**Background**
We supply control parts to a large maker of radio-controlled helicopters, which reopens our prices every year. For its small helicopters it needs a sub-micro digital servo with metal gears. Three of them tilt the swashplate, so they reverse constantly in flight and take every shock from the rotor. We expect to sell 30,000 a year.

**Goals**
- Stall torque 0.255 N m and speed 1,130°/s, both at 6 V.
- A third of the stall torque held without a time limit.
- A ball link's 25 N across the output axis, on a 10 mm arm.
- Working travel of ±60°, with no damage if it is driven or knocked further.
- Free play at the arm no more than 1°.
- Factory cost of 11 euros or less, with room to fall.

**Constraints**
- It drops into a frame opening of 23.4 × 12.4 mm in thin plate and is held by M2 screws 27.6 mm apart. The lead is already attached when it goes in.
- No more than 35 mm over its mountings, 33 mm high with the output, and 15 g without the lead's wire.
- The output takes existing arms with a 20-tooth, 3.9 mm spline and an M2 screw.
- Supply 4.8 to 6.0 V, at most 9 W at 6 V. Command pulses of 1 to 2 ms at up to 333 Hz.
- A three-core lead ends in a plug for a JST ZH three-pin header. It survives a 10 N pull and carries readable marking near the plug.
- Flown from grass fields, in dust and vibration, up to 45 °C. No rain.

The maker moulds plastics, mills, turns, grinds, cuts gears, bends sheet metal and assembles circuit boards. Its suppliers cover castings, forgings, extrusions, sintered and metal-injection-moulded parts, springs, rubber, film, heat treatment and plating.

# The design

**Torque and speed leave a narrow window for the ratio**

A motor that fits under the gears is about 8 mm across. A coreless brushed one, 8 × 12 mm, turns at 30,000 rpm free and gives 2.7 mN m at stall behind its bridge. A brushless motor would last longer, but it needs a three-phase bridge, and the price rules that out.

With a train efficiency of 0.65, the torque needs 0.255 / (0.0027 × 0.65) = 145:1. If drag takes 6 % off the free speed, 1,130°/s (188 rpm) allows 28,200 / 188 = 150:1. I choose 7:31, 8:30, 10:28 and 9:29, which is 149.8:1.

**Four stages on three axes**

Our finest hob is module 0.3. Three stages would need 5.3:1 each. With a 7-tooth pinion that means a 37-tooth wheel, 11.1 mm at the pitch circle, and the case is 10 mm wide inside. So there are four stages.

Spread over five axes in a row they would take 4 × 5.7 = 22.8 mm between the end axes alone. Every pair has 38 teeth in sum, so every centre distance is 5.7 mm and the gears can stack alternately on two axes. Motor, gear pin and output then stand in line within 11.4 mm. The motor stands upright. Lying across, its 12 mm is too long; lying lengthwise, it needs a right-angle stage.

**Where the tooth load goes**

At stall the last mesh carries 0.255 N m / 4.35 mm = 59 N, the first only 2.7 mN m / 1.05 mm = 2.6 N. The faces grow to suit: 0.5, 0.7, 1.3 and 2.3 mm. The motor's pinion and the first wheel are brass; the second and third wheels and the pinions of all three compound gears are 42CrMo4. The second and third pinions and the third wheel are hardened. I estimate 420 MPa at the root of the third pinion, still to be tested.

Each of these three wheels is broached to fit stub teeth on its own pinion and pressed on, so torque passes through flanks and not through friction.

The gear pin is a bought hardened dowel, 1 mm thick, with 5.5 mm free between deck and cover. Taking the mesh force of 62 N as a point load 1.2 mm from the upper end, the bending stress is 62 × 1.2 × 4.3 / 5.5 / 0.098 = about 590 MPa, which calls for hard steel.

**One ball bearing, and a sensor that does two jobs**

Two ball bearings with a separate magnetic sensor would be stiffer. The price decides for one 4 × 7 × 2 mm bearing in the top cover, with the potentiometer's shaft and bronze bush as the lower support. The potentiometer therefore reads the output itself, not a gear before it.

The bush takes about 30 N from the last mesh and 14 N from an arm loaded at the top of the spline, 44 N against its rating of 50 N. Over the 3.6 mm from bush to socket that bends the 1.5 mm shaft to about 480 MPa. The second gear runs on the same shaft, but its tooth force points mostly against that of the last mesh, so it adds nothing to these figures. The bearing sees up to 71 N.

The output gear stands on the shaft's shoulders, with a round guide for the bending and flats that squeeze the shaft's split end. It is metal injection moulded in 420 stainless steel because it combines a wheel, a stop lug, a keyed socket and a spline finer than our hobs. The hob cuts the wheel and runs on through the lug.

The lug meets an arc in the top cover at ±90°, before the potentiometer reaches the ends of its 220°. Contact is 0.95 × 1.55 mm, so stall gives 63 N / 1.47 mm² = 43 MPa.

The output gear has 0.2 mm of end play. The two moulded faces that set it may vary by ±0.08 and ±0.07 mm, so 0.1 mm would be gone at both limits and the gear pinched by 0.05 mm; 0.2 mm leaves 0.05 mm. That must also cover the lengths of gear and shaft, so the play is checked at assembly. At the opposite limits the gear can rise 0.35 mm, and the shaft's split end, squeezed over 0.4 mm, still holds it by 0.05 mm, less what those lengths take; the check needs an upper limit too.

**Getting heat out of the motor**

The winding is 6 V / 1.55 A = 3.9 Ω. Stall at 1.45 A makes 8 W of heat; a third of that current makes 0.9 W. An all-plastic case would keep this in, and an all-metal one costs mass and machining. So only the layer round the motor is aluminium.

Its seat wraps about 240° of the can, some 135 mm², with 0.1 mm of heat-conducting adhesive between. The layer is a 6063 extrusion, sawn, then milled at both ends to 9.7 mm. A cup milled from solid could carry the gears as well, but takes far more cutting.

**A case in four layers**

An extrusion has no floor, so a moulded gear deck sits on it. The deck's plate holds the gear pin and sensor bush and centres the motor's nose, each axis within a zone of 0.1 mm. Top cover, deck and bottom cover are PA6-GF30. At 30,000 a year each has a straight-pull mould, with 0.6° of draft on its walls.

Spigots 0.8 mm high locate the layers in recesses 0.9 mm deep. Four 1.2 × 20 mm screws from below form their threads in the top cover and clamp everything. Between the corners the rims meet flat, without a seal.

**Board and lead**

The board, 18.8 × 9.4 mm, lies under the motor. Double-sided film insulates it from the aluminium ledges. The motor's and sensor's wires, 23 and 27 mm long, lie in loops, so they can be soldered with the board beside the case. There are no inner plugs.

The lead leaves through a notch that lies wholly in the bottom cover. A TPU strain relief, moulded onto the cores, hooks behind the wall. Outside, nothing of it rises above the notch. From there to the opposite foot is √(23² + 2.7²) = 23.2 mm, so the servo tilts into the 23.4 mm opening. A film flag marks the lead and holds the point where two cores change places for the plug.

**Assembly and service**

Pin and potentiometer go into the deck and the deck onto the mid case. The motor is pushed up from below and bonded. The greased gears stack from above, then the output gear, then the cover with its bearing. Board, strain relief, bottom cover and screws follow; labels, plug and flag come last.

The journal slides in the bearing, so with the screws out the cover lifts off by hand and gears can be changed, the output gear for one of the same tooth thickness. The bonded motor cannot, so a burnt one costs the mid case too.

**Check against the brief**

- Stall torque: 0.263 N m on paper, 3 % over; to be tested.
- Speed: 1,130°/s on paper with no margin; to be tested. A shortfall must come out of the train's drag, as a lower ratio costs torque.
- Holding a third of stall: 0.9 W in the winding; to be tested at 45 °C. In a stall that lasts, the firmware, which is no part of this design, must cut the duty to a third; how soon, the test must show.
- 25 N at the arm: bush at 44 of its 50 N, but at all 50 N with the ball 2 mm above the spline. The buyer must tell us the ball's height; a higher one needs a stronger bush. Shaft and bearing to be tested.
- Travel: ±60° met, with ±90° between stops. Freedom from damage there is not shown: the rotor's momentum adds to the 43 MPa and must be worked out; hard knocks against them are to be tested.
- Free play: missed at the worst. Tooth thinning gives 0.6°, but centres 0.05 mm wide raise it to about 1.3°. Tighter meshes would bind: with centres 0.05 mm close, the two slow ones already lose all of their 0.03 mm and rely on the play of their bores. Before release, output gears in graded tooth thicknesses must be matched to the measured centres; whether the play then stays within 1° with that of the bores on top must be measured at the arm. Measuring and sorting add to the cost. The model still has only one output gear; the graded tooth thicknesses are not yet in it.
- Power: 6 V × 1.45 A = 8.7 W at stall; to be tested in fast reversals. There the motor's own voltage adds to the supply's, and the firmware must cut the duty by as much, to keep the current within 1.45 A.
- Size and mass: met, 31.8 of 35 mm over the tabs, 29.6 of 33 mm high, 12.9 of 15 g.
- Opening, screws, spline and plug: met, with a body of 23 × 12.1 mm including its sticker for 23.4 × 12.4 mm, keyholes 27.6 mm apart, 20 teeth on 3.9 mm with an M2 thread, and a JST ZHR-3.
- Supply range and pulses: to be tested.
- Lead pull, dust and vibration: to be tested.
- Constant reversals and rotor shocks: open. Brush wear and the fatigue of teeth, pin and shaft must be worked out for the flight loads, then proven in an endurance run.
- Marking: the flag is there, but its print is not in the model yet; type, supply range and batch must be added in letters 2 mm high.
- Cost: not costed; before release it must be added up against the 11 euros, with the sorting of gears. The brushed motor, single ball bearing, sawn extrusion and straight-pull moulds serve it.

design.py (build123d, millimetres) builds the pieces and their assembly, and ends with product, the parts list, where each made piece names the folder of its shop programs. Its other words: bodies: what moves as one, the first standing still; joins: how the copies of a body hold; joints: a tree, each at 0 in the pose drawn; flexible: thin and springy; stops: copies that meet at the end of a range; couples: gears, screws, belts and cables; cables: drawn only; order: each copy with the way it comes from, and how far; show: about six seconds of the product at work; part_of: the larger machine; yearly: how many are made in a year; spec: the ratings, loads, sizes and flows of such a product; drives: what moves each axis; tools: tool points with their payload; tolerances: datums, sizes and fits that matter, by piece. Part 1 of 2:

FILE: design.py
"""Sub-micro digital servo with metal gears, for the cyclic control of a model helicopter."""
import math
from collections import namedtuple
from functools import cache

from build123d import *


# Case: four layers, drawn together by four screws from below
LENGTH, WIDTH, HEIGHT = 23, 12, 29.6
CORNER, WALL, FLOOR = 1.0, 1.0, 0.8
ROOM_L, ROOM_W, ROOM_CORNER = LENGTH - 2 * WALL, WIDTH - 2 * WALL, 0.4
DRAFT, COVE = 0.6, 0.25
PLAY = 0.05  # a side, at spigots and pockets
BOTTOM_H, MID_H, DECK_H = 2.7, 9.7, 4.6
FILM_T = 0.1
BOTTOM_Z = FILM_T
MID_Z = BOTTOM_Z + BOTTOM_H
DECK_Z = MID_Z + MID_H
TOP_Z = DECK_Z + DECK_H
SCREW_X, SCREW_Y = 9.9, 4.4
SCREWS = [(sx * SCREW_X, sy * SCREW_Y) for sx in (-1, 1) for sy in (-1, 1)]
SCREW_D, SCREW_L, SCREW_PITCH = 1.2, 20, 0.4
HEAD_D, HEAD_H = 2.0, 0.7
HEAD_SEAT, HEAD_ROOM, FOOT_ROUND = 0.8, 1.15, 0.4  # the corners of the bottom cover are stepped back for the heads
SCREW_CLEAR, SCREW_PILOT, PILOT_DEPTH = 1.4, 1.0, 4.7
SPIGOT_H, SPIGOT_LEAD, RECESS = 0.8, 0.25, 0.9  # each layer enters a recess of the next
PLATE_T = 0.8  # the deck's plate is the floor of its recess
GEAR_FLOOR = TOP_Z - RECESS

# Gear train, 150 : 1, hobbed throughout; the shop's finest hob has module 0.3
MODULE, PRESSURE_ANGLE, SHIFT, ROOT_ROUND = 0.3, 20, 0.5, 0.06
THINNING, SLOW_PINION_THINNING = 0.02, 0.01  # off each gear's teeth; the slow meshes decide the play at the arm
Gear = namedtuple("Gear", "count shift tip thinning")  # the pinions' tips are turned down to leave a land
MOTOR_PINION, FIRST_WHEEL = Gear(7, SHIFT, 2.9, THINNING), Gear(31, -SHIFT, 9.6, THINNING)
FIRST_PINION, SECOND_WHEEL = Gear(8, SHIFT, 3.22, THINNING), Gear(30, -SHIFT, 9.3, THINNING)
SECOND_PINION, THIRD_WHEEL = Gear(10, SHIFT, 3.88, SLOW_PINION_THINNING), Gear(28, -SHIFT, 8.7, THINNING)
THIRD_PINION, OUTPUT_WHEEL = Gear(9, SHIFT, 3.55, SLOW_PINION_THINNING), Gear(29, -SHIFT, 9.0, THINNING)
CENTRES = MODULE * (THIRD_PINION.count + OUTPUT_WHEEL.count) / 2
OUTPUT_X = 5.7
PIN_X = OUTPUT_X - CENTRES
MOTOR_X = PIN_X - CENTRES
FIRST_FACE, SECOND_FACE, THIRD_FACE, OUTPUT_FACE = 0.5, 0.7, 1.3, 2.3
GEAR_GAP, END_PLAY, PIN_PAD_H = 0.2, 0.05, 0.15
FIRST_Z = GEAR_FLOOR + PIN_PAD_H + END_PLAY
SECOND_Z = FIRST_Z + FIRST_FACE + GEAR_GAP
THIRD_Z = SECOND_Z + SECOND_FACE + GEAR_GAP
OUTPUT_Z = THIRD_Z + THIRD_FACE + GEAR_GAP
FIRST_L, SECOND_L = THIRD_Z - FIRST_Z - END_PLAY, OUTPUT_Z - SECOND_Z - 2 * END_PLAY
THIRD_L = OUTPUT_Z + OUTPUT_FACE - THIRD_Z
FIRST_SEAT, SECOND_SEAT, THIRD_SEAT, SEAT_PRESS, LEAD_IN = 2.7, 3.3, 3.0, 0.01, 0.1  # each pinion's teeth are turned down to a seat and key into its wheel
PIN_D, PIN_L, PIN_PRESS, PIN_ENGAGED = 1.0, 10, 0.01, 2.0  # shut in between two blind holes
PIN_TOP = THIRD_Z + THIRD_L + END_PLAY + PIN_ENGAGED
RUNNING_PLAY = 0.015  # of the burnished bores on the bought pin and the sensor's shaft
MOTOR_PINION_L, MOTOR_PINION_Z = 1.2, GEAR_FLOOR

# Output gear and its bearing
SPLINE_D, SPLINE_ROOT, SPLINE_TEETH, SPLINE_H = 3.9, 3.5, 20, 3.2  # mates with 20-tooth sub-micro servo arms
OUTPUT_L = BOTTOM_Z + HEIGHT - OUTPUT_Z
ARM_THREAD, ARM_PITCH, ARM_THREAD_L, ARM_HOLE_L = 2, 0.4, 4, 5.2  # M2 for the arm's screw
ARM_SINK = 2.2
BEARING_BORE, BEARING_D, BEARING_W = 4, 7, 2  # MR74 ball bearing
BEARING_Z, BEARING_PRESS = TOP_Z + 6.8, 0.04  # pressed into the bare cover by its outer ring, up to the shoulder
JOURNAL_D, SHOULDER_D = 3.995, 4.8  # the journal slides into the inner ring
OUTPUT_PLAY = 0.2  # endwise; more than the seats of sensor and bearing vary together
SHOULDER_L = BEARING_Z - OUTPUT_Z - OUTPUT_PLAY  # the gear stands on the sensor's shaft, and the cover closes clear of it
SOCKET_L, SOCKET_PLAY, KEY_L, KEY_FREE, KEY_PLAY, KEY_PRESS = 2.2, 0.005, 1.6, 1.0, 0.06, 0.02  # a round guide, then flats that squeeze the shaft's split end; fitted dry
LUG_HALF, LUG_BEVEL, TRAVEL = 14, 0.25, 90  # degrees to either side; three teeth wide
LUG_TOP = SHOULDER_L - 2 * END_PLAY

# Top cover; heights from its lower rim
TAB_SPAN, TAB_W, TAB_Z, TAB_T, TAB_CORNER = 31.8, 11.6, 0.2, 2.8, 2
PARTING_Z, PARTING_STEP = 1.3, 0.1
MOUNT_PITCH, MOUNT_D, MOUNT_SLOT = 27.6, 2.1, 1.3  # keyholes for M2 screws
SIDE_HOLE_D, SIDE_HOLE_PITCH = 1.5, 7.1
ROOF_END, ROOF_SLOPE, ROOF_BEND_X, ROOF_BEVEL, ROOF_BLEND = 6.9, 6, 3.2, 1.3, 0.8
EDGE_ROUND, TAB_COVE = 0.3, 0.5
BOSS_D, BOSS_TOP, SHAFT_HOLE = 8.4, 9.6, 4.3
LABEL_X, LABEL_L, LABEL_W, LABEL_CORNER = -3.3, 4.8, 8.2, 0.5
COVER_POST, SEAT_RING_D, PIN_BOSS_D = 1.25, 8.6, 2.2
STOP_Z, STOP_R, STOP_W = OUTPUT_Z + OUTPUT_FACE + OUTPUT_PLAY + END_PLAY, 4.7, 2.8
STICKER_W, STICKER_H, STICKER_Z = 6.2, 6.4, 9  # clear, on the side of the mid case

# Deck and sensor
DECK_POST = 1.6
PLATE_Z = DECK_H - RECESS - PLATE_T
SENSOR_W, SENSOR_BACK, SENSOR_H = 8.6, 3.9, 3.5
SENSOR_Z = DECK_Z + PLATE_Z - SENSOR_H
SENSOR_SHAFT, SENSOR_PLAY, SENSOR_FLATS, SENSOR_SLIT = 1.5, 0.01, 1.0, 0.3
SENSOR_BUSH, BUSH_PRESS, SENSOR_FOOT = 2.6, 0.02, 0.6
SENSOR_TAG_X, SENSOR_TAG_L, SENSOR_TAG_PITCH = -2.8, 1.2, 1.8
THRUST_PAD_D, THRUST_PAD_BACK = 4.4, 0.5
PIN_BORE, SENSOR_BORE = PIN_D + RUNNING_PLAY, SENSOR_SHAFT + RUNNING_PLAY
SOCKET_D, SOCKET_FLATS = SENSOR_SHAFT + SOCKET_PLAY, SENSOR_FLATS - KEY_PRESS  # sized in the output gear before it is hardened, the flats to 0.01 either way

# Motor: its face stops on the deck's plate, which also centres its nose
MOTOR_D, MOTOR_L, MOTOR_SHAFT, MOTOR_NOSE, MOTOR_NOSE_H, NOSE_PLAY = 8, 12, 1.0, 3.0, 0.7, 0.02
MOTOR_Z = DECK_Z + PLATE_Z
TERMINAL_X, TERMINAL_PITCH, GROOVE_W, GROOVE_H = 2, 1.0, 2, 0.6  # two soft leads leave the end cap sideways, in a groove

# Mid case inside
MOTOR_SEAT, MOTOR_WALL, SEAT_LEAD = 8.2, 1.0, 0.3  # heat-conducting adhesive fills the gap round the motor
SEAT_OPEN_X = MOTOR_X - 2
WALL_STOCK, RECESS_CORNER, END_RECESS_L = 0.2, 1.0, 3.2  # the walls are extruded thicker, and milled where spigots enter
LEDGE_Y, REBATE, WIRE_WAY_H = 3.6, 0.4, 1.4

# Board, film, bottom cover and strain relief
BOARD_L, BOARD_W, BOARD_T, BOARD_CORNER = 18.8, 9.4, 0.8, 2.9
BOARD_BACK_Z = MID_Z + REBATE - FILM_T
BOARD_FACE_Z = BOARD_BACK_Z - BOARD_T
PAD_PITCH, PAD_HOLE, LEAD_PAD_X, SENSOR_PAD_X, MOTOR_PAD_X, MOTOR_PAD_Y = 1.3, 0.7, 7, 5, 6.9, 3
FILM_FROM, FILM_TO, FILM_NOTCH_X, FILM_NOTCH_W, FILM_CORNER = -7.3, 6.3, 4.2, 4.2, 0.5
BOTTOM_POST, REST_Y, REST_W = 1.8, 3.9, 0.8
CORE_D, WIRE_D = 1.0, 0.5
WIRE_BEND, SLACK_R, SLACK_LOW, SLACK_HIGH = 1.9, 2.95, 3.9, 10.8  # the inner wires lie in loops, long enough to solder them with the board beside the case
NOTCH_W, NOTCH_H = 4.2, 2.2  # all in the bottom cover, so that the servo tilts into a frame opening of 23.4
LEAD_Z = MID_Z - NOTCH_H / 2
RELIEF_FLANGE, RELIEF_LIP, RELIEF_HOOK, RELIEF_NOSE, RELIEF_SQUEEZE = 0.8, 0.6, 1.0, 2.6, 0.1

# Flag and plug; the end of the lead runs from TAIL_AT along TAIL_HEADING
TAIL_AT, TAIL_HEADING = (-2.1, -18.9), -34
FLAG_W, FLAG_L, FLAG_CORNER, NECK_W, NECK_L = 12.4, 21.5, 1.2, 3.6, 5.6
WRAP_R, WRAP_ANGLE = 1.5, 335
PLUG_AT, PLUG_TILT = 7, 30
PLUG_PITCH, PLUG_L, PLUG_W, PLUG_T = 1.5, 5, 4.8, 2.2  # mates with a JST ZH three-pin header
PLUG_FLANGE_W, PLUG_FLANGE_L = 6, 3
CAVITY_W, CAVITY_H, CAVITY_L, PLUG_PIN = 1.1, 1.4, 4.5, 0.5
LANCE_FROM, LANCE_TO, LANCE_SLIT = 2, 3.7, 0.25

UP = (Align.CENTER, Align.CENTER, Align.MIN)
DOWN = (Align.CENTER, Align.CENTER, Align.MAX)


def polar(radius, angle):
    return radius * math.cos(angle), radius * math.sin(angle)


def root_d(gear):
    return MODULE * (gear.count - 2.5 + 2 * gear.shift)


def flank(gear):
    """Radius and half angle of one involute flank, from the rounded root up to the tip."""
    alpha = math.radians(PRESSURE_ANGLE)
    base = MODULE * gear.count / 2 * math.cos(alpha)
    at_base = (math.pi / 2 + 2 * gear.shift * math.tan(alpha) - gear.thinning / MODULE) / gear.count + math.tan(alpha) - alpha
    radii = [base + (gear.tip / 2 - base) * (k / 4) ** 1.5 for k in range(5)]
    return [(root_d(gear) / 2 + ROOT_ROUND, at_base)] + [(r, at_base - math.tan(math.acos(base / r)) + math.acos(base / r)) for r in radii]


def keyed(pinion, seat):
    """The hole in a wheel: its pinion's stub teeth, tight on their tips."""
    return pinion._replace(tip=seat - SEAT_PRESS)


@cache
def teeth(gear):
    """Section of a spur gear, with a tooth on +x."""
    side, step = flank(gear), 2 * math.pi / gear.count
    with BuildSketch() as section:
        with BuildLine():
            for k in range(gear.count):
                rise, fall = ([polar(r, k * step + way * half) for r, half in side] for way in (-1, 1))
                for points in (rise, fall):
                    Line(*points[:2])
                    Spline(*points[1:])
                ThreePointArc(rise[-1], polar(side[-1][0], k * step), fall[-1])
                ThreePointArc(fall[0], polar(root_d(gear) / 2, (k + 0.5) * step), polar(side[0][0], (k + 1) * step - side[0][1]))
        make_face()
    return section.sketch


def room(post, play=0.0):
    """The inside of a case layer, with a post of that radius round each screw."""
    with BuildSketch() as inside:
        Rectangle(ROOM_L - 2 * play, ROOM_W - 2 * play)
        with Locations(*[(x + math.copysign(post, x), y + math.copysign(post, y)) for x, y in SCREWS]):
            RectangleRounded(4 * post + 2 * play, 4 * post + 2 * play, post + play, mode=Mode.SUBTRACT)
        fillet([v for v in inside.vertices() if abs(v.X) > ROOM_L / 2 - 0.1 or abs(v.Y) > ROOM_W / 2 - 0.1], ROOM_CORNER - play)
    return inside.sketch


def drafted_room(post, rim, depth):
    """That inside as a solid, from the rim's height to a depth above (+) or below (-) it."""
    with BuildPart() as space:
        loft([Pos(0, 0, rim) * room(post), Pos(0, 0, rim + depth) * room(post, abs(depth) * math.tan(math.radians(DRAFT)))], ruled=True)
        fillet(space.edges().group_by(Axis.Z)[-1 if depth > 0 else 0], COVE)
    return space.part


def spigots(post):
    """Rings without their outer quarter, standing on z = 0, that carry the screw posts on into the corners of the next layer's recess."""
    with BuildPart() as rings:
        Box(ROOM_L - 2 * PLAY, ROOM_W - 2 * PLAY, SPIGOT_H, align=UP)
        chamfer(rings.edges().group_by(Axis.Z)[-1], SPIGOT_LEAD)
        with BuildSketch():
            with Locations(*SCREWS):
                Circle(post - PLAY)
                Circle(SCREW_CLEAR / 2, mode=Mode.SUBTRACT)
            with Locations(*[(x + math.copysign(post, x), y + math.copysign(post, y)) for x, y in SCREWS]):
                Rectangle(2 * post, 2 * post, mode=Mode.SUBTRACT)
        extrude(amount=SPIGOT_H, mode=Mode.INTERSECT)
    return rings.part


def sensor_outline(play=0.0):
    """The potentiometer's body: round toward the end wall, square behind, so that its pocket keys it."""
    with BuildSketch() as outline:
        Circle(SENSOR_W / 2 + play)
        split(bisect_by=Plane.YZ)
        Rectangle(SENSOR_BACK + play, SENSOR_W + 2 * play, align=(Align.MAX, Align.CENTER))
        fillet(outline.vertices().group_by(Axis.X)[0], 0.5)
    return outline.sketch


def roof_height(x):
    """On the straight part of the roof."""
    return ROOF_END + (x + LENGTH / 2) * math.tan(math.radians(ROOF_SLOPE))


def under_roof(inset, bevel):
    """All that lies under the roof, or under a ceiling so far inside it: a ramp, an arch and bevelled sides."""
    end, bend = LENGTH / 2 - inset + 0.1, (ROOF_BEND_X, roof_height(ROOF_BEND_X) - inset)
    with BuildPart() as space:
        with BuildSketch(Plane.XZ):
            with BuildLine():
                ramp = Line((-end, roof_height(-end) - inset), bend)
                arch = TangentArc(bend, (end, ROOF_END - 0.6 * inset - 0.1), tangent=ramp % 1)
                Polyline(arch @ 1, (end, -1), (-end, -1), ramp @ 0)
            make_face()
        extrude(amount=WIDTH / 2 - inset + 0.02, both=True)
        chamfer([e for e in space.edges() if abs(e.center().Y) > 1 and e.center().Z > ROOF_END - 2 * inset - 0.1], bevel)
    return space.part


LABEL_PLANE = Plane((LABEL_X, 0, roof_height(LABEL_X) - FILM_T), x_dir=(1, 0, math.tan(math.radians(ROOF_SLOPE))), z_dir=(-math.tan(math.radians(ROOF_SLOPE)), 0, 1))


def tab_plan(inset):
    """Both mounting tabs, each with its keyhole."""
    with BuildSketch() as plan:
        RectangleRounded(TAB_SPAN - 2 * inset, TAB_W - 2 * inset, TAB_CORNER - inset)
        with GridLocations(MOUNT_PITCH, 0, 2, 1):
            Circle(MOUNT_D / 2 + inset, mode=Mode.SUBTRACT)
        with GridLocations(TAB_SPAN, 0, 2, 1):
            Rectangle(TAB_SPAN - MOUNT_PITCH, MOUNT_SLOT + 2 * inset, mode=Mode.SUBTRACT)
        fillet([v for v in plan.vertices() if abs(v.Y) < MOUNT_SLOT and abs(v.X) > TAB_SPAN / 2 - 0.1], 0.5 - inset)
    return plan.sketch


def end_stops():
    """An arc under the bearing's seat, tied to both side walls, about the output axis. The lug meets its ends with its whole side."""
    x, y = polar(WIDTH, math.radians(TRAVEL + LUG_HALF))
    with BuildSketch() as arc:
        Circle(STOP_R)
        Rectangle(2 * STOP_W, WIDTH)
        Polygon((0, 0), (x, y), (-WIDTH, y), (-WIDTH, -y), (x, -y), align=None, mode=Mode.INTERSECT)
        Circle(BEARING_D / 2 + PLAY, mode=Mode.SUBTRACT)
    return arc.sketch


def make_top_cover():
    mouth, pin_seat = BEARING_Z - TOP_Z, PIN_TOP - PIN_ENGAGED - TOP_Z
    output_axis = Axis((OUTPUT_X, 0, 0), (0, 0, 1))
    with BuildPart() as hollow:  # the gear room
        add(drafted_room(COVER_POST, 0, BOSS_TOP))
        add(under_roof(WALL, ROOF_BEVEL / 2), mode=Mode.INTERSECT)
        with BuildSketch(Plane.XY.offset(mouth)):  # ring round the bearing
            with Locations((OUTPUT_X, 0)):
                Circle(SEAT_RING_D / 2)
        extrude(amount=BEARING_W, taper=-DRAFT, mode=Mode.SUBTRACT)
        with BuildSketch(Plane.XZ):  # the lug's way under the low end of the roof
            with Locations((OUTPUT_X, mouth)):
                way = OUTPUT_WHEEL.tip / 2 + 3 * PLAY
                Polygon((0, 0), (0, -WALL), (way, -WALL), (way, -LUG_BEVEL - PLAY), (way - LUG_BEVEL - PLAY, 0), align=None)
        revolve(axis=output_axis)
        extrude(Pos(OUTPUT_X, 0, STOP_Z - TOP_Z) * end_stops(), BOSS_TOP, dir=(0, 0, 1), mode=Mode.SUBTRACT)
        with BuildSketch(Plane.XY.offset(pin_seat)):  # boss for the gear pin
            with Locations((PIN_X, 0)):
                Circle(PIN_BOSS_D / 2)
        extrude(amount=PIN_ENGAGED + WALL, taper=-5, mode=Mode.SUBTRACT)
    with BuildPart() as tabs:
        for height, step, draft in ((TAB_Z, PARTING_STEP, 0.04), (TAB_Z + TAB_T, 0, 0.06)):  # drafted both ways from the parting line, which shows as a small step
            loft([Pos(0, 0, PARTING_Z) * tab_plan(step), Pos(0, 0, height) * tab_plan(step + draft)], ruled=True)
        chamfer(tabs.faces().sort_by(Axis.Z)[-1].edges(), 0.15)
        with Locations((0, 0, TAB_Z + TAB_T)):
            with GridLocations(MOUNT_PITCH, SIDE_HOLE_PITCH, 2, 2):
                CounterSinkHole(SIDE_HOLE_D / 2, SIDE_HOLE_D / 2 + 0.15, counter_sink_angle=90)
    with BuildPart() as roof:
        add(under_roof(0, ROOF_BEVEL))
        fillet([e for e in roof.edges() if e.bounding_box().size.X > ROOF_BEND_X and 1 < abs(e.center().Y) < ROOM_W / 2], ROOF_BLEND)
    with BuildPart() as cover:
        with BuildSketch(Plane.XY.offset(PARTING_Z)) as parting:
            RectangleRounded(LENGTH, WIDTH, CORNER)
        extrude(amount=BOSS_TOP, taper=DRAFT)
        add(roof.part, mode=Mode.INTERSECT)
        fillet([e for e in cover.edges() if e.bounding_box().min.Z > TAB_Z + TAB_T and (abs(e.center().X) > ROOM_L / 2 or abs(e.center().Y) > ROOM_W / 2 + 0.3)], EDGE_ROUND)
        extrude(parting.sketch, -PARTING_Z, taper=DRAFT)
        chamfer(cover.edges().group_by(Axis.Z)[0], 0.1)
        add(tabs.part)
        with BuildSketch(Plane.XZ):  # cove at the root of each tab
            root = LENGTH / 2 - 0.05
            with Locations((0, TAB_Z + TAB_T)):
                Rectangle(2 * (root + TAB_COVE), 2 * TAB_COVE)
            with Locations((0, TAB_Z + TAB_T + TAB_COVE)):
                with GridLocations(2 * (root + TAB_COVE), 0, 2, 1):
                    Circle(TAB_COVE, mode=Mode.SUBTRACT)
        extrude(amount=WIDTH / 2 - CORNER - 0.1, both=True)
        with BuildSketch(Plane.XY.offset(BOSS_TOP)):
            with Locations((OUTPUT_X, 0)):
                Circle(BOSS_D / 2)
        extrude(amount=-3, taper=-DRAFT)
        fillet(cover.edges().group_by(Axis.Z)[-1], EDGE_ROUND)
        with BuildSketch(LABEL_PLANE):  # recess for the label
            RectangleRounded(LABEL_L + 0.2, LABEL_W + 0.2, LABEL_CORNER + 0.1)
        extrude(amount=1, taper=-10, mode=Mode.SUBTRACT)
        add(hollow.part, mode=Mode.SUBTRACT)
        with BuildSketch(Plane.XZ):  # bearing seat with its lead-in, relief over the inner ring and shaft hole
            with Locations((OUTPUT_X, 0)):
                seat, top = (BEARING_D - BEARING_PRESS) / 2, mouth + BEARING_W
                Polygon((0, mouth), (BEARING_D / 2 + PLAY, mouth), (seat, mouth + 0.3), (seat, top), (seat - 0.6, top), (seat - 0.7, top + 0.1),
                        (SHAFT_HOLE / 2, top + 0.1), (SHAFT_HOLE / 2, BOSS_TOP), (0, BOSS_TOP), align=None)
        revolve(axis=output_axis, mode=Mode.SUBTRACT)
        with Locations(Location((PIN_X, 0, pin_seat), (180, 0, 0))):
            CounterSinkHole(PIN_D / 2, PIN_D / 2 + LEAD_IN, PIN_ENGAGED + 0.15, 60)
        with Locations(*[Location(at, (180, 0, 0)) for at in SCREWS]):
            CounterSinkHole(SCREW_PILOT / 2, SCREW_CLEAR / 2, PILOT_DEPTH, 60)
        add(spigots(COVER_POST), rotation=(180, 0, 0))
    return cover.part


def make_label():
    with BuildPart() as label:
        with BuildSketch():
            RectangleRounded(LABEL_L, LABEL_W, LABEL_CORNER)
        extrude(amount=FILM_T)
    return label.part


def make_sticker():
    with BuildPart() as sticker:
        with BuildSketch():
            RectangleRounded(STICKER_W, STICKER_H, LABEL_CORNER)
        extrude(amount=FILM_T)
    return sticker.part


def make_deck():
    cross_wall, floor = OUTPUT_X - SENSOR_BACK - PLAY - WALL, DECK_H - RECESS
    with BuildPart() as motor_room:
        add(drafted_room(DECK_POST, 0, PLATE_Z))
        split(bisect_by=Plane((cross_wall, 0, 0), z_dir=(1, 0, math.tan(math.radians(DRAFT)))), keep=Keep.BOTTOM)
        with BuildSketch():  # boss for the gear pin
            with Locations((PIN_X + PIN_BOSS_D / 4, 0)):
                SlotOverall(1.5 * PIN_BOSS_D, PIN_BOSS_D)
        extrude(amount=PLATE_Z, taper=-DRAFT, mode=Mode.SUBTRACT)
    with BuildPart() as deck:
        with BuildSketch():
            RectangleRounded(LENGTH, WIDTH, CORNER)
        extrude(amount=DECK_H, taper=DRAFT)
        chamfer(deck.edges().group_by(Axis.Z)[-1], 0.1)
        add(motor_room.part, mode=Mode.SUBTRACT)
        loft([Pos(OUTPUT_X, 0, 0) * sensor_outline(1.5 * PLAY), Pos(OUTPUT_X, 0, PLATE_Z) * sensor_outline(0.7 * PLAY)], ruled=True, mode=Mode.SUBTRACT)
        add(spigots(DECK_POST), rotation=(180, 0, 0))
        with BuildSketch(Plane.XY.offset(floor)):  # recess for the lowest wheel and the top cover's spigots
            RectangleRounded(ROOM_L, ROOM_W, ROOM_L / 2 - SCREW_X)
        extrude(amount=RECESS, mode=Mode.SUBTRACT)
        with BuildSketch(Plane.XY.offset(floor)):  # thrust pad of the second gear, open toward the first wheel
            with Locations((OUTPUT_X, 0)):
                Circle(THRUST_PAD_D / 2)
            split(bisect_by=Plane.YZ.offset(OUTPUT_X - THRUST_PAD_BACK))
        extrude(amount=SECOND_Z - GEAR_FLOOR - END_PLAY)
        with Locations((PIN_X, 0, floor)):  # thrust pad of the first gear
            Cylinder(PIN_BOSS_D / 2, PIN_PAD_H, align=UP)
        with Locations((PIN_X, 0, floor + PIN_PAD_H)):
            CounterSinkHole((PIN_D - PIN_PRESS) / 2, PIN_D / 2 + LEAD_IN, FIRST_Z - END_PLAY - PIN_TOP + PIN_L, 60)
        for x, hole in ((MOTOR_X, MOTOR_NOSE + NOSE_PLAY), (OUTPUT_X, SENSOR_BUSH - BUSH_PRESS)):
            with Locations(Location((x, 0, PLATE_Z), (180, 0, 0))):
                CounterSinkHole(hole / 2, hole / 2 + LEAD_IN, counter_sink_angle=60)
        with Locations(*SCREWS):
            Hole(SCREW_CLEAR / 2)
    return deck.part


def mid_section(seat):
    """The extrusion: a motor seat that is open toward the end, a pocket with two ledges, and a port in each corner."""
    long, wide = ROOM_L - 2 * WALL_STOCK, ROOM_W - 2 * WALL_STOCK
    with BuildSketch() as voids:
        Rectangle(long, wide)
        with Locations((MOTOR_X, 0)):
            Circle(MOTOR_SEAT / 2 + MOTOR_WALL, mode=Mode.SUBTRACT)
            Rectangle(2 * (MOTOR_X - SEAT_OPEN_X) + 2, WIDTH, mode=Mode.SUBTRACT)
        with Locations((-long / 2, 0)):
            Rectangle(long / 2 + SEAT_OPEN_X, wide, align=(Align.MIN, Align.CENTER))
        with Locations((MOTOR_X, 0)):
            Circle(seat / 2)
        with Locations((OUTPUT_X, LEDGE_Y + WIDTH / 4), (OUTPUT_X, -LEDGE_Y - WIDTH / 4)):
            RectangleRounded(WALL, WIDTH / 2, 0.45, mode=Mode.SUBTRACT)
        fillet([v for v in voids.vertices() if abs(v.X) < SCREW_X and abs(v.Y) > wide / 2 - 0.01], ROOM_CORNER)
        fillet([v for v in voids.vertices() if abs(v.X - SEAT_OPEN_X) < 0.01 and abs(v.Y) < MOTOR_D / 2], ROOM_CORNER)
        fillet(voids.vertices().group_by(Axis.X)[0] + voids.vertices().group_by(Axis.X)[-1], long / 2 - SCREW_X)
        with Locations(*SCREWS):
            Circle(SCREW_CLEAR / 2)
    with BuildSketch() as section:
        RectangleRounded(LENGTH, WIDTH, CORNER)
        add(voids.sketch, mode=Mode.SUBTRACT)
    return section.sketch


def make_mid_case():
    with BuildPart() as case:
        extrude(mid_section(MOTOR_SEAT), MID_H, dir=(0, 0, 1))
        for height, depth in ((MID_H, -RECESS), (0, REBATE)):  # recess for the deck, rebate for the board
            with BuildSketch(Plane.XY.offset(height)):
                RectangleRounded(ROOM_L, ROOM_W, RECESS_CORNER)
            extrude(amount=depth, mode=Mode.SUBTRACT)
        with BuildSketch():  # recesses for the bottom cover
            with GridLocations(ROOM_L - END_RECESS_L, 0, 2, 1):
                RectangleRounded(END_RECESS_L, ROOM_W, RECESS_CORNER)
        extrude(amount=RECESS, mode=Mode.SUBTRACT)
        with Locations((MOTOR_X, 0, REBATE)):  # lead-in for the motor
            Cone(MOTOR_SEAT / 2 + SEAT_LEAD, MOTOR_SEAT / 2, SEAT_LEAD, align=UP, mode=Mode.SUBTRACT)
        with Locations((MOTOR_X + MOTOR_SEAT / 2, 0)):  # way for the motor's leads
            Box(3 * MOTOR_WALL, GROOVE_W, WIRE_WAY_H, align=UP, mode=Mode.SUBTRACT)
    return case.part


def make_bottom_cover():
    with BuildPart() as cover:
        with BuildSketch(Plane.XY.offset(BOTTOM_H)):
            RectangleRounded(LENGTH, WIDTH, CORNER)
        extrude(amount=-BOTTOM_H, taper=DRAFT)
        fillet(cover.edges().group_by(Axis.Z)[0], FOOT_ROUND)
        add(drafted_room(BOTTOM_POST, BOTTOM_H, FLOOR - BOTTOM_H), mode=Mode.SUBTRACT)
        add(Pos(0, 0, BOTTOM_H) * spigots(BOTTOM_POST))
        with BuildSketch(Plane.XY.offset(FLOOR)):  # rests that hold the board against its ledges
            with Locations(*[(x, way * (REST_Y + ROOM_W / 2) / 2) for x in (MOTOR_X, OUTPUT_X) for way in (-1, 1)]):
                Rectangle(REST_W, ROOM_W / 2 - REST_Y + 2 * PLAY)
        extrude(amount=BOARD_FACE_Z - BOTTOM_Z - FLOOR)
        with Locations((ROOM_L / 2, 0, BOTTOM_H - NOTCH_H)):  # notch for the strain relief
            Box(2 * WALL, NOTCH_W, NOTCH_H, align=(Align.MIN, Align.CENTER, Align.MIN), mode=Mode.SUBTRACT)
        with Locations((ROOM_L / 2, 0, FLOOR)):  # room for its inner flange between the posts
            Box(2 * RELIEF_FLANGE, NOTCH_W + 2 * RELIEF_LIP + 2 * PLAY, BOTTOM_H + SPIGOT_H, align=(Align.MAX, Align.CENTER, Align.MIN), mode=Mode.SUBTRACT)
        with BuildSketch():  # steps for the screws' heads
            with Locations(*[(x + math.copysign(HEAD_ROOM, x), y + math.copysign(HEAD_ROOM, y)) for x, y in SCREWS]):
                RectangleRounded(4 * HEAD_ROOM, 4 * HEAD_ROOM, HEAD_ROOM)
        extrude(amount=HEAD_SEAT, mode=Mode.SUBTRACT)
        with Locations(*SCREWS):
            Hole(SCREW_CLEAR / 2)
    return cover.part


def lead_ribbon(length):
    """The three cores side by side, along x."""
    with BuildPart() as ribbon:
        with BuildSketch(Plane.YZ):
            SlotOverall(3 * CORE_D, CORE_D)
        extrude(amount=length / 2, both=True)
    return ribbon.part


def make_strain_relief():
    """Moulded onto the lead, to whose insulation it bonds. Along x, from the middle of the end wall; outside, nothing stands above the notch."""
    with BuildPart() as relief:
        Box(WALL, NOTCH_W, NOTCH_H + RELIEF_SQUEEZE)  # neck, squeezed between bottom cover and mid case
        with BuildSketch(Plane.YZ.offset(-WALL / 2)):  # stands on the floor and hooks behind the wall, at both sides and above
            with Locations((0, BOTTOM_Z + FLOOR - LEAD_Z)):
                RectangleRounded(NOTCH_W + 2 * RELIEF_LIP, BOTTOM_H - FLOOR + RELIEF_HOOK, 0.3, align=(Align.CENTER, Align.MIN))
        extrude(amount=-RELIEF_FLANGE)
        with BuildSketch(Plane.YZ.offset(WALL / 2)):
            RectangleRounded(NOTCH_W + 2 * RELIEF_LIP, NOTCH_H, 0.6)
        extrude(amount=RELIEF_FLANGE)
        with BuildSketch(Plane.YZ.offset(WALL / 2 + RELIEF_FLANGE)):
            RectangleRounded(NOTCH_W, NOTCH_H, 1)
        extrude(amount=RELIEF_NOSE - RELIEF_FLANGE, taper=2)
        add(lead_ribbon(4 * RELIEF_NOSE), mode=Mode.SUBTRACT)
    return relief.part


def pinion(gear, length, seat, face, bore):
    with BuildPart() as part:
        extrude(teeth(gear), length, dir=(0, 0, 1))
        with BuildSketch(Plane.XZ):
            Polygon((bore / 2, 0), (seat / 2 - LEAD_IN, 0), (seat / 2, LEAD_IN), (seat / 2, face), (gear.tip, face), (gear.tip, length), (bore / 2, length), align=None)
        revolve(axis=Axis.Z, mode=Mode.INTERSECT)
    return part.part


def wheel(gear, face, hole):
    with BuildPart() as part:
        extrude(teeth(gear), face, dir=(0, 0, 1))
        extrude(teeth(hole), face, dir=(0, 0, 1), mode=Mode.SUBTRACT)
    return part.part


def make_first_pinion():
    return pinion(FIRST_PINION, FIRST_L, FIRST_SEAT, FIRST_FACE, PIN_BORE)


def make_first_wheel():
    return wheel(FIRST_WHEEL, FIRST_FACE, keyed(FIRST_PINION, FIRST_SEAT))


def make_second_pinion():
    return pinion(SECOND_PINION, SECOND_L, SECOND_SEAT, SECOND_FACE, SENSOR_BORE)


def make_second_wheel():
    return wheel(SECOND_WHEEL, SECOND_FACE, keyed(SECOND_PINION, SECOND_SEAT))


def make_third_pinion():
    return pinion(THIRD_PINION, THIRD_L, THIRD_SEAT, THIRD_FACE, PIN_BORE)


def make_third_wheel():
    return wheel(THIRD_WHEEL, THIRD_FACE, keyed(THIRD_PINION, THIRD_SEAT))


def make_motor_pinion():  # fitted by the motor's maker, before its end cap goes on
    with BuildPart() as part:
        extrude(teeth(MOTOR_PINION), MOTOR_PINION_L, dir=(0, 0, 1))
        Hole((MOTOR_SHAFT - 0.005) / 2)
    return part.part


def output_blank(journal, guide, flats):
    """The output gear before its teeth and its hole are cut. The spline is finer than any hob here, so it is moulded with the blank"""
    step, rim = 2 * math.pi / SPLINE_TEETH, OUTPUT_WHEEL.tip / 2
    serration = [(SPLINE_ROOT / 2, -0.42), (SPLINE_D / 2, -0.12), (SPLINE_D / 2, 0.12), (SPLINE_ROOT / 2, 0.42)]
    with BuildPart() as gear:
        with BuildSketch(Plane.XZ.rotated((0, 0, -LUG_HALF))):  # stop lug, on top of the wheel
            Polygon((BEARING_BORE / 2, 0), (rim, 0), (rim, LUG_TOP - LUG_BEVEL), (rim - LUG_BEVEL, LUG_TOP), (BEARING_BORE / 2, LUG_TOP), align=None)
        revolve(axis=Axis.Z, revolution_arc=2 * LUG_HALF)
        Cylinder(rim, OUTPUT_FACE, align=UP)
        Cylinder(SHOULDER_D / 2, SHOULDER_L, align=UP)
        Cylinder(journal / 2, OUTPUT_L - SPLINE_H, align=UP)
        chamfer(gear.edges().group_by(Axis.Z)[-1], 0.2, (journal - SPLINE_D) / 2 - 0.005, reference=gear.faces().filter_by(GeomType.CYLINDER).sort_by(Axis.Z)[-1])  # lead-in for the bearing
        with BuildSketch(Plane.XY.offset(OUTPUT_L - SPLINE_H)):
            Polygon(*[polar(r, (k + part) * step) for k in range(SPLINE_TEETH) for r, part in serration], align=None)
        extrude(amount=SPLINE_H)
        with BuildSketch(Plane.XZ):  # lead-in for the arm
            Polygon((SPLINE_D / 2 - 0.15, OUTPUT_L), (SPLINE_D / 2 + 0.1, OUTPUT_L - 0.25), (SPLINE_D / 2 + 0.1, OUTPUT_L), align=None)
        revolve(axis=Axis.Z, mode=Mode.SUBTRACT)
        with Locations(Rot(180, 0, 0)):  # guide for the sensor's shaft, whose shoulders stop on its floor
            CounterSinkHole(guide / 2, SENSOR_SHAFT / 2 + 2 * LEAD_IN, SOCKET_L, 60)
        for depth, across in ((KEY_FREE, SENSOR_FLATS + KEY_PLAY), (KEY_L, flats)):  # flats that clear the roots of its split end and squeeze the tips
            with BuildSketch(Plane.XY.offset(SOCKET_L)):
                Circle(guide / 2)
                Rectangle(2 * SENSOR_SHAFT, across, mode=Mode.INTERSECT)
            extrude(amount=depth, mode=Mode.SUBTRACT)
    return gear.part


def make_output_gear():
    core = (ARM_THREAD - ARM_PITCH) / 2
    with BuildPart() as gear:
        add(output_blank(JOURNAL_D, SOCKET_D, SOCKET_FLATS))
        with BuildSketch():  # the hob runs through wheel and lug
            Circle(OUTPUT_WHEEL.tip)
            add(teeth(OUTPUT_WHEEL._replace(tip=OUTPUT_WHEEL.tip + LEAD_IN)), mode=Mode.SUBTRACT)
        extrude(amount=LUG_TOP, mode=Mode.SUBTRACT)
        with BuildSketch(Plane.XZ):
            with Locations((0, OUTPUT_L)):
                Polygon((0, 0), (0, -ARM_HOLE_L - core / math.tan(math.radians(59))), (core, -ARM_HOLE_L), (core, -ARM_THREAD_L), (ARM_THREAD / 2, -ARM_THREAD_L),
                        (ARM_THREAD / 2, (ARM_THREAD - ARM_SINK) / 2), (ARM_SINK / 2, 0), align=None)
        revolve(axis=Axis.Z, mode=Mode.SUBTRACT)
    return gear.part


def bearing_ring(inside, outside):
    with BuildPart() as ring:
        Cylinder(outside / 2, BEARING_W, align=UP)
        Hole(inside / 2)
        chamfer(ring.edges().filter_by(GeomType.CIRCLE), 0.08)
    return ring.part


def make_bearing_inner_ring():
    return bearing_ring(BEARING_BORE, BEARING_BORE + 0.9)


def make_bearing_outer_ring():
    return bearing_ring(BEARING_BORE + 1, BEARING_D)


def make_gear_pin():
    with BuildPart() as pin:
        Cylinder(PIN_D / 2, PIN_L, align=DOWN)
        chamfer(pin.edges().filter_by(GeomType.CIRCLE), LEAD_IN)
    return pin.part


def make_motor_can():
    with BuildPart() as can:
        Cylinder(MOTOR_D / 2, MOTOR_L, align=DOWN)
        fillet(can.edges().filter_by(GeomType.CIRCLE), 0.4)
        Cylinder(MOTOR_NOSE / 2, MOTOR_NOSE_H, align=UP)
        with Locations((0, 0, MOTOR_NOSE_H)):
            Hole(MOTOR_SHAFT / 2 + 0.01, MOTOR_L - 0.5)
        with Locations((TERMINAL_X, 0, -MOTOR_L)):
            Box(MOTOR_D / 2, GROOVE_W, GROOVE_H, align=(Align.MIN, Align.CENTER, Align.MIN), mode=Mode.SUBTRACT)
    return can.part


def make_motor_shaft():
    with BuildPart() as shaft:
        with Locations((0, 0, MOTOR_PINION_Z + MOTOR_PINION_L + LEAD_IN - MOTOR_Z)):
            Cylinder(MOTOR_SHAFT / 2, MOTOR_L, align=DOWN)
        chamfer(shaft.edges().group_by(Axis.Z)[-1], LEAD_IN)
    return shaft.part


def make_sensor_body():
    with BuildPart() as body:
        extrude(sensor_outline(), SENSOR_H, dir=(0, 0, 1))
        chamfer(body.edges().group_by(Axis.Z)[-1], 0.3)
        Cylinder(SENSOR_BUSH / 2, SENSOR_H + PLATE_T, align=UP)  # bronze bush: the lower bearing of the output
        chamfer(body.edges().group_by(Axis.Z)[-1], LEAD_IN)
        with Locations((0, 0, SENSOR_H + PLATE_T)):
            Hole((SENSOR_SHAFT + SENSOR_PLAY) / 2, SENSOR_H + PLATE_T - SENSOR_FOOT)
        with Locations((SENSOR_TAG_X, 0)):
            with GridLocations(0, SENSOR_TAG_PITCH, 1, 3):
                Box(0.3, 0.8, SENSOR_TAG_L, align=DOWN)
    return body.part


def make_sensor_shaft():
    shoulder = OUTPUT_Z + SOCKET_L - SENSOR_Z
    with BuildPart() as shaft:
        with Locations((0, 0, SENSOR_FOOT)):
            Cylinder(SENSOR_SHAFT / 2, shoulder + KEY_L - LEAD_IN - SENSOR_FOOT, align=UP)
        with Locations((0, 0, shoulder)):
            with GridLocations(0, SENSOR_FLATS + SENSOR_SHAFT, 1, 2):
                Box(2 * SENSOR_SHAFT, SENSOR_SHAFT, KEY_L, align=UP, mode=Mode.SUBTRACT)
        chamfer(shaft.edges().group_by(Axis.Z)[-1], LEAD_IN)
        with Locations((0, 0, shoulder)):  # the slit leaves two prongs that spring against the gear's flats
            Box(2 * SENSOR_SHAFT, SENSOR_SLIT, KEY_L, align=UP, mode=Mode.SUBTRACT)
    return shaft.part


BOARD_OUTLINE = [(sx * (BOARD_L / 2 - a), sy * (BOARD_W / 2 - b)) for sx, sy in ((1, 1), (-1, 1), (-1, -1), (1, -1))
                 for a, b in ((0, BOARD_CORNER), (BOARD_CORNER, 0))[::sx * sy]]
LEAD_PADS = [(LEAD_PAD_X, k * PAD_PITCH) for k in (-1, 0, 1)]
SENSOR_PADS = [(SENSOR_PAD_X, k * PAD_PITCH) for k in (-1, 0, 1)]
MOTOR_PADS = [(MOTOR_PAD_X, k * MOTOR_PAD_Y) for k in (-1, 1)]


def make_board():
    with BuildPart() as board:
        with BuildSketch():
            Polygon(*BOARD_OUTLINE, align=None)
            with Locations(*LEAD_PADS, *SENSOR_PADS, *MOTOR_PADS):
                Circle(PAD_HOLE / 2, mode=Mode.SUBTRACT)
        extrude(amount=BOARD_T)
    return board.part


def make_insulating_film():  # adhesive on both faces
    with BuildPart() as film:
        with BuildSketch() as plan:
            with Locations((FILM_FROM, 0)):
                Rectangle(FILM_TO - FILM_FROM, BOARD_W, align=(Align.MIN, Align.CENTER))
            with Locations((FILM_NOTCH_X, 0)):
                Rectangle(BOARD_W, FILM_NOTCH_W, align=(Align.MIN, Align.CENTER), mode=Mode.SUBTRACT)
            fillet(plan.vertices(), FILM_CORNER)
        extrude(amount=FILM_T)
    return film.part


def make_case_screw():
    with BuildPart() as screw:
        Cylinder(HEAD_D / 2, HEAD_H, align=UP)
        fillet(screw.edges().group_by(Axis.Z)[-1], 0.3)
        with BuildSketch(Plane.XY.offset(HEAD_H)):  # cross recess
            Rectangle(1.3, 0.3)
            Rectangle(0.3, 1.3)
        extrude(amount=-0.45, mode=Mode.SUBTRACT)
        Cylinder(SCREW_D / 2, SCREW_L, align=DOWN)
        chamfer(screw.edges().group_by(Axis.Z)[0], 0.25)
    return screw.part


def make_flag():
    """Lies on the floor along +y; its neck is wrapped round the lead, which runs along x."""
    with BuildPart() as flag:
        with BuildSketch():
            with Locations((0, NECK_L + FLAG_L / 2)):
                RectangleRounded(FLAG_W, FLAG_L, FLAG_CORNER)
            Rectangle(NECK_W, NECK_L, align=(Align.CENTER, Align.MIN))
        extrude(amount=FILM_T)
        with BuildSketch(Plane.XZ):
            Rectangle(NECK_W, FILM_T, align=(Align.CENTER, Align.MIN))
        revolve(axis=Axis((0, 0, WRAP_R + FILM_T), (-1, 0, 0)), revolution_arc=WRAP_ANGLE)
    return flag.part


def make_plug_housing():
    """The cores enter at x = 0; the lances face +z."""
    along = (Align.MIN, Align.CENTER, Align.CENTER)
    with BuildPart() as plug:
        Box(PLUG_L, PLUG_W, PLUG_T, align=along)
        chamfer(plug.edges().group_by(Axis.X)[-1], 0.2)
        Box(PLUG_FLANGE_L, PLUG_FLANGE_W, PLUG_T, align=along)
        with GridLocations(0, PLUG_PITCH, 1, 3):
            Box(CAVITY_L, CAVITY_W, CAVITY_H, align=along, mode=Mode.SUBTRACT)
            Box(PLUG_L, PLUG_PIN + 0.1, PLUG_PIN + 0.1, align=along, mode=Mode.SUBTRACT)
        with BuildSketch(Plane.XY.offset(PLUG_T / 2)):  # slits that free the three lances, and a window before each
            with Locations(((LANCE_FROM + LANCE_TO) / 2, 0)):
                with GridLocations(0, PLUG_PITCH, 1, 4):
                    Rectangle(LANCE_TO - LANCE_FROM, LANCE_SLIT)
            with Locations((LANCE_TO, 0)):
                Rectangle(LANCE_SLIT, 3 * PLUG_PITCH + LANCE_SLIT)
            with Locations(((LANCE_TO + CAVITY_L) / 2, 0)):
                with GridLocations(0, PLUG_PITCH, 1, 3):
                    Rectangle(CAVITY_L - LANCE_TO, 0.6)
        extrude(amount=(CAVITY_H - PLUG_T) / 2 - 0.05, mode=Mode.SUBTRACT)
    return plug.part


def make_plug_contact():
    along = (Align.MIN, Align.CENTER, Align.CENTER)
    with BuildPart() as contact:
        with Locations((LANCE_FROM - 1, 0)):
            Box(CAVITY_L - LANCE_FROM + 1, CAVITY_W - 0.04, CAVITY_H - 0.04, align=along)
        with Locations((LANCE_FROM, 0)):
            Box(CAVITY_L, PLUG_PIN, PLUG_PIN, align=along, mode=Mode.SUBTRACT)
    return contact.part


def meshed(turn, gear, mate, toward):
    """The turn of a mate that stands in the direction toward, so that its teeth fall into those of the gear."""
    return (toward + 180 + 180 / mate.count - (turn - toward) * gear.count / mate.count) % 360


THIRD_TURN = meshed(0, OUTPUT_WHEEL, THIRD_PINION, 180)
SECOND_TURN = meshed(THIRD_TURN, THIRD_WHEEL, SECOND_PINION, 0)
FIRST_TURN = meshed(SECOND_TURN, SECOND_WHEEL, FIRST_PINION, 180)
MOTOR_TURN = meshed(FIRST_TURN, FIRST_WHEEL, MOTOR_PINION, 180)
TAIL = Location(TAIL_AT, TAIL_HEADING)
PLUG_Z = PLUG_FLANGE_W / 2 * math.sin(math.radians(PLUG_TILT)) + PLUG_T / 2 * math.cos(math.radians(PLUG_TILT))
PLUG = TAIL * Location((PLUG_AT, 0, PLUG_Z), (PLUG_TILT, 0, 0))

# The lead's loop: x, y, z of the middle core, and how far the ribbon has twisted
LOOP = [(19.3, 0, 1.8, 20), (24.3, 0.6, 1.8, 40), (30.1, 3.3, 1.7, 55), (34.8, 7.7, 1.6, 60), (38.3, 14, 1.6, 65), (39.6, 21.7, 1.6, 75), (38.7, 31.4, 1.6, 80),
        (35, 40.6, 1.6, 85), (28, 48.2, 1.6, 90), (19.9, 51.6, 1.6, 100), (10.8, 52.1, 1.6, 105), (2.2, 49.4, 1.6, 115), (-5.3, 43.6, 1.3, 150), (-12, 34.9, 1, 180),
        (-18.7, 24, 1.2, 200), (-22.7, 14.4, 1.4, 215), (-24.2, 5.5, 1.6, 245), (-22.4, -1, 1.6, 290), (-16.1, -7.3, 1.6, 320), (-9.5, -12.9, 1.7, 340)]


def lead_core(colour, place, pole):
    """One core from its pad to its contact. place: across the ribbon, pole: across the plug; both count toward -y."""
    points = [Vector(LEAD_PAD_X, -place * PAD_PITCH, LEAD_Z), Vector(LENGTH / 2 - WALL - RELIEF_FLANGE, -place * CORE_D, LEAD_Z), Vector(LENGTH / 2 + RELIEF_NOSE, -place * CORE_D, LEAD_Z)]
    ways = [Vector(1, 0, 0)] * 3
    middle = [Vector(LENGTH / 2 + RELIEF_NOSE, 0, LEAD_Z), *(Vector(row[:3]) for row in LOOP), Vector(*TAIL_AT, WRAP_R + FILM_T)]
    for before, here, after, row in zip(middle, middle[1:], middle[2:], LOOP):
        way = ((here - before).normalized() + (after - here).normalized()).normalized()
        across = way.cross(Vector(0, 0, 1)).normalized().rotate(Axis((0, 0, 0), way), -row[3])
        points.append(here + across * place * CORE_D)
        ways.append(way)
    crossing = (pole - place) * CORE_D / 2  # supply and ground change places inside the flag's wrap
    points += [(TAIL * Pos(0, -(place + pole) * CORE_D / 2, WRAP_R + FILM_T + crossing)).position]
    points += [(PLUG * Pos(x, -pole * PLUG_PITCH, 0)).position for x in (0, LANCE_FROM - 1)]
    ways += [Plane(TAIL).x_dir] * 3
    return {"d": CORE_D, "finish": f"{colour} plastic", "through": [["case", list(p), list(w)] for p, w in zip(points, ways)]}


def inner_wire(colour, *way):
    return {"d": WIRE_D, "finish": f"{colour} plastic", "through": [["case", list(at), list(heading)] for at, heading in way]}


def sensor_wire(colour, k):
    """27 long: down from its tag, once round, and down to its pad between the loops of its neighbours."""
    x, y, beside = OUTPUT_X + SENSOR_TAG_X, k * PAD_PITCH, (k + 0.5) * PAD_PITCH
    return inner_wire(colour, ((x, k * SENSOR_TAG_PITCH, SENSOR_Z - SENSOR_TAG_L), (0, 0, -1)), ((x, beside, SLACK_LOW + SLACK_R), (0, 0, -1)), ((x + SLACK_R, beside, SLACK_LOW), (1, 0, 0)),
                      ((x + 2 * SLACK_R, beside, SLACK_LOW + SLACK_R), (0, 0, 1)), ((x + 2 * SLACK_R, beside, SLACK_HIGH - WIRE_BEND), (0, 0, 1)), ((SENSOR_PAD_X + WIRE_BEND, y, SLACK_HIGH), (-1, 0, 0)),
                      ((SENSOR_PAD_X, y, SLACK_HIGH - WIRE_BEND), (0, 0, -1)), ((SENSOR_PAD_X, y, BOARD_BACK_Z), (0, 0, -1)))


def motor_wire(colour, k):
    """23 long: out of the end cap, under the wall of the motor's seat, and in an arch to its pad."""
    near, far, low = k * TERMINAL_PITCH / 2, k * MOTOR_PAD_Y, MOTOR_Z - MOTOR_L + GROOVE_H / 2
    wall = MOTOR_X + MOTOR_SEAT / 2 + MOTOR_WALL
    arch = (MOTOR_PAD_X - wall - WIRE_BEND) / 2
    return inner_wire(colour, ((MOTOR_X + TERMINAL_X, near, low), (1, 0, 0)), ((wall, near, low), (1, 0, 0)), ((wall + WIRE_BEND, (near + far) / 2, low + WIRE_BEND), (0, k, 1)),
                      ((wall + WIRE_BEND, far, SLACK_HIGH - arch), (0, 0, 1)), ((MOTOR_PAD_X - arch, far, SLACK_HIGH), (1, 0, 0)),
                      ((MOTOR_PAD_X, far, SLACK_HIGH - arch), (0, 0, -1)), ((MOTOR_PAD_X, far, BOARD_BACK_Z), (0, 0, -1)))

if __name__ == "__main__":
    screw, contact = make_case_screw(), make_plug_contact()
    assembly = Compound(children=[
        Location((0, 0, MID_Z)) * make_mid_case(),  # Mid case-1
        Location((0, 0, BOTTOM_Z)) * make_bottom_cover(),  # Bottom cover-1
        Location((0, 0, DECK_Z)) * make_deck(),  # Gear deck-1
        Location((0, 0, TOP_Z)) * make_top_cover(),  # Top cover-1
        Location((0, 0, TOP_Z)) * LABEL_PLANE.location * make_label(),  # Label-1
        Location((0, -WIDTH / 2, STICKER_Z), (90, 0, 0)) * make_sticker(),  # Side sticker-1
        *[Location((x, y, BOTTOM_Z + HEAD_SEAT), (180, 0, 0)) * screw for x, y in SCREWS],  # Case screw
        Location((MOTOR_X, 0, MOTOR_Z)) * make_motor_can(),  # Motor can-1
        Location((MOTOR_X, 0, MOTOR_Z)) * make_motor_shaft(),  # Motor shaft-1
        Location((MOTOR_X, 0, MOTOR_PINION_Z), MOTOR_TURN) * make_motor_pinion(),  # Motor pinion-1
        Location((PIN_X, 0, PIN_TOP)) * make_gear_pin(),  # Gear pin-1
        Location((PIN_X, 0, FIRST_Z), FIRST_TURN) * make_first_wheel(),  # First wheel-1
        Location((PIN_X, 0, FIRST_Z), FIRST_TURN) * make_first_pinion(),  # First pinion-1
        Location((OUTPUT_X, 0, SECOND_Z), SECOND_TURN) * make_second_wheel(),  # Second wheel-1
        Location((OUTPUT_X, 0, SECOND_Z), SECOND_TURN) * make_second_pinion(),  # Second pinion-1
        Location((PIN_X, 0, THIRD_Z), THIRD_TURN) * make_third_wheel(),  # Third wheel-1
        Location((PIN_X, 0, THIRD_Z), THIRD_TURN) * make_third_pinion(),  # Third pinion-1
        Location((OUTPUT_X, 0, OUTPUT_Z)) * make_output_gear(),  # Output gear-1
        Location((OUTPUT_X, 0, BEARING_Z)) * make_bearing_inner_ring(),  # Bearing inner ring-1
        Location((OUTPUT_X, 0, BEARING_Z)) * make_bearing_outer_ring(),  # Bearing outer ring-1
        Location((OUTPUT_X, 0, SENSOR_Z)) * make_sensor_body(),  # Potentiometer body-1
        Location((OUTPUT_X, 0, SENSOR_Z)) * make_sensor_shaft(),  # Potentiometer shaft-1
        Location((0, 0, BOARD_BACK_Z)) * make_insulating_film(),  # Insulating film-1
        Location((0, 0, BOARD_BACK_Z), (180, 0, 0)) * make_board(),  # Control board-1
        Location((LENGTH / 2 - WALL / 2, 0, LEAD_Z)) * make_strain_relief(),  # Strain relief-1
        TAIL * make_flag(),  # Flag-1
        PLUG * make_plug_housing(),  # Plug housing-1
        *[PLUG * Location((0, k * PLUG_PITCH, 0)) * contact for k in (-1, 0, 1)],  # Plug contact
    ])

MOTOR = "coreless motor 8 x 12 with brass pinion fitted, 7 teeth, module 0.3, two soft leads, 6 V, 30000 rpm, 2.9 mN m and 1.55 A at stall"
SENSOR = "servo potentiometer 5 kohm linear, 220 deg, long-life carbon track, 5 V, split flatted shaft 1.5 in a bronze bush with thrust collar, 50 N across and along"
BEARING = "ball bearing MR74, 4 x 7 x 2"
PLUG_UNIT = "crimp plug JST ZHR-3 with three SZH contacts, pitch 1.5, 50 V"
STALL_TORQUE, SPEED = 0.255, 1130  # N m and degrees a second at 6 V
SEAT_ZONE = 0.1  # diameter within which the axis of each gear seat lies
RIM_Y, PLATE_MIDDLE = (WIDTH - WALL) / 2, PLATE_Z + PLATE_T / 2
PIN_MIDDLE, BEARING_MIDDLE = PIN_TOP - PIN_ENGAGED / 2 - TOP_Z, BEARING_Z + BEARING_W / 2 - TOP_Z
SHAFTS = [("output", "output", OUTPUT_X), ("third gear", "third gear", PIN_X), ("second gear", "second gear", OUTPUT_X), ("first gear", "first gear", PIN_X), ("motor", "rotor", MOTOR_X)]

product = {
    "name": "Sub-micro metal-gear cyclic servo",
    "yearly": 30000,
    "part_of": "radio-controlled helicopter",
    "pieces": {
        "Top cover": {"folder": "top_cover", "material": "PA6-GF30", "finish": "black plastic"},
        "Gear deck": {"folder": "gear_deck", "material": "PA6-GF30", "finish": "black plastic"},
        "Mid case": {"folder": "mid_case", "material": "aluminium 6063-T6", "finish": "aluminium"},
        "Bottom cover": {"folder": "bottom_cover", "material": "PA6-GF30", "finish": "black plastic"},
        "First wheel": {"folder": "first_wheel", "material": "brass C360", "finish": "brass"},
        "First pinion": {"folder": "first_pinion", "material": "alloy steel 42CrMo4", "finish": "steel"},
        "Second wheel": {"folder": "second_wheel", "material": "alloy steel 42CrMo4", "finish": "steel"},
        "Second pinion": {"folder": "second_pinion", "material": "alloy steel 42CrMo4", "finish": "steel"},
        "Third wheel": {"folder": "third_wheel", "material": "alloy steel 42CrMo4", "finish": "steel"},
        "Third pinion": {"folder": "third_pinion", "material": "alloy steel 42CrMo4", "finish": "steel"},
        "Output gear": {"folder": "output_gear", "material": "stainless steel 420", "finish": "stainless steel"},
        "Control board": {"folder": "control_board", "material": "FR4", "finish": "green"},
        "Insulating film": {"folder": "insulating_film", "material": "PET", "finish": "#d8b060 plastic"},
        "Strain relief": {"folder": "strain_relief", "material": "TPU", "finish": "black rubber"},
        "Label": {"folder": "label", "material": "PET", "finish": "black plastic"},
        "Side sticker": {"folder": "side_sticker", "material": "PET", "finish": "clear"},
        "Flag": {"folder": "flag", "material": "PET", "finish": "white plastic", "flexible": True},
        "Motor can": {"bought": MOTOR, "material": "steel, nickel plated", "finish": "nickel", "grams": 2.8},
        "Motor shaft": {"bought": MOTOR, "material": "stainless steel", "finish": "steel", "grams": 0.08},
        "Motor pinion": {"bought": MOTOR, "material": "brass C360", "finish": "brass", "grams": 0.04},
        "Potentiometer body": {"bought": SENSOR, "material": "PBT-GF30", "finish": "dark green plastic", "grams": 0.45},
        "Potentiometer shaft": {"bought": SENSOR, "material": "hardened stainless steel", "finish": "steel", "grams": 0.1},
        "Bearing inner ring": {"bought": BEARING, "material": "bearing steel 100Cr6", "finish": "steel", "grams": 0.08},
        "Bearing outer ring": {"bought": BEARING, "material": "bearing steel 100Cr6", "finish": "steel", "grams": 0.15},
        "Gear pin": {"bought": "hardened and ground pin 1 h5 x 10, bearing steel", "material": "bearing steel 100Cr6", "finish": "steel", "grams": 0.06},
        "Case screw": {"bought": "thread-forming screw for plastics 1.2 x 20, small pan head, cross recess PH000", "material": "steel, nickel plated", "finish": "nickel", "grams": 0.17,
                       "threads": [{"male": True, "d": SCREW_D, "pitch": -SCREW_PITCH, "from": [0, 0, 5 - SCREW_L], "to": [0, 0, -SCREW_L]}]},
        "Plug housing": {"bought": PLUG_UNIT, "material": "PA6", "finish": "white plastic", "grams": 0.05},
        "Plug contact": {"bought": PLUG_UNIT, "material": "phosphor bronze", "finish": "tin", "grams": 0.015},
    },
    "bodies": {
        "case": ["Mid case-1"],
        "output": ["Output gear-1", "Bearing inner ring-1", "Potentiometer shaft-1"],
        "third gear": ["Third wheel-1", "Third pinion-1"],
        "second gear": ["Second wheel-1", "Second pinion-1"],
        "first gear": ["First wheel-1", "First pinion-1"],
        "rotor": ["Motor shaft-1", "Motor pinion-1"],
    },
    "joins": [
        ["First wheel-1", "First pinion-1", "press"],
        ["Second wheel-1", "Second pinion-1", "press"],
        ["Third wheel-1", "Third pinion-1", "press"],
        ["Gear pin-1", "Gear deck-1", "press"],
        ["Bearing outer ring-1", "Top cover-1", "press"],
        ["Motor can-1", "Mid case-1", "glue"],
        ["Potentiometer body-1", "Gear deck-1", "glue"],  # its bush is tight in the plate, the pocket keys it, and adhesive fills the pocket's play
        ["Potentiometer shaft-1", "Output gear-1", "press"],  # the prongs press on the flats with about 18 N each; the gear pulls off by hand
        ["Insulating film-1", "Control board-1", "glue"],
        ["Insulating film-1", "Mid case-1", "glue"],
        ["Label-1", "Top cover-1", "glue"],
        ["Side sticker-1", "Mid case-1", "glue"],
    ],
    # The second gear runs on the potentiometer's shaft, which turns with the output; its hinge is listed on the case
    "joints": [{"name": name, "type": "hinge", "on": "case", "moves": body, "at": [x, 0, TOP_Z], "axis": [0, 0, 1], **({"range": [-TRAVEL, TRAVEL]} if name == "output" else {})} for name, body, x in SHAFTS],
    "stops": [{"joint": "output", "at": at, "between": ["Output gear-1", "Top cover-1"]} for at in (-TRAVEL, TRAVEL)],
    "couples": [
        {"follows": "third gear", "drive": "output", "ratio": -OUTPUT_WHEEL.count / THIRD_PINION.count, "between": ["Third pinion-1", "Output gear-1"]},
        {"follows": "second gear", "drive": "third gear", "ratio": -THIRD_WHEEL.count / SECOND_PINION.count, "between": ["Second pinion-1", "Third wheel-1"]},
        {"follows": "first gear", "drive": "second gear", "ratio": -SECOND_WHEEL.count / FIRST_PINION.count, "between": ["First pinion-1", "Second wheel-1"]},
        {"follows": "motor", "drive": "first gear", "ratio": -FIRST_WHEEL.count / MOTOR_PINION.count, "between": ["Motor pinion-1", "First wheel-1"]},
    ],
    # Behind lead and bridge the motor stalls at 1.45 A and 2.7 mN m; x 150 x 0.65 gives the stall torque, of which a third can be held for good.
    # The drag of the greased train takes 6 % off the motor's free speed.
    "drives": [{"joint": "output", "by": ["Motor can-1", "Motor shaft-1"], "rated": STALL_TORQUE / 3, "peak": STALL_TORQUE, "speed": SPEED, "brake": False}],
    "tools": [{"on": "Output gear-1", "at": [OUTPUT_X, 0, BOTTOM_Z + HEIGHT], "payload_kg": 2.6}],
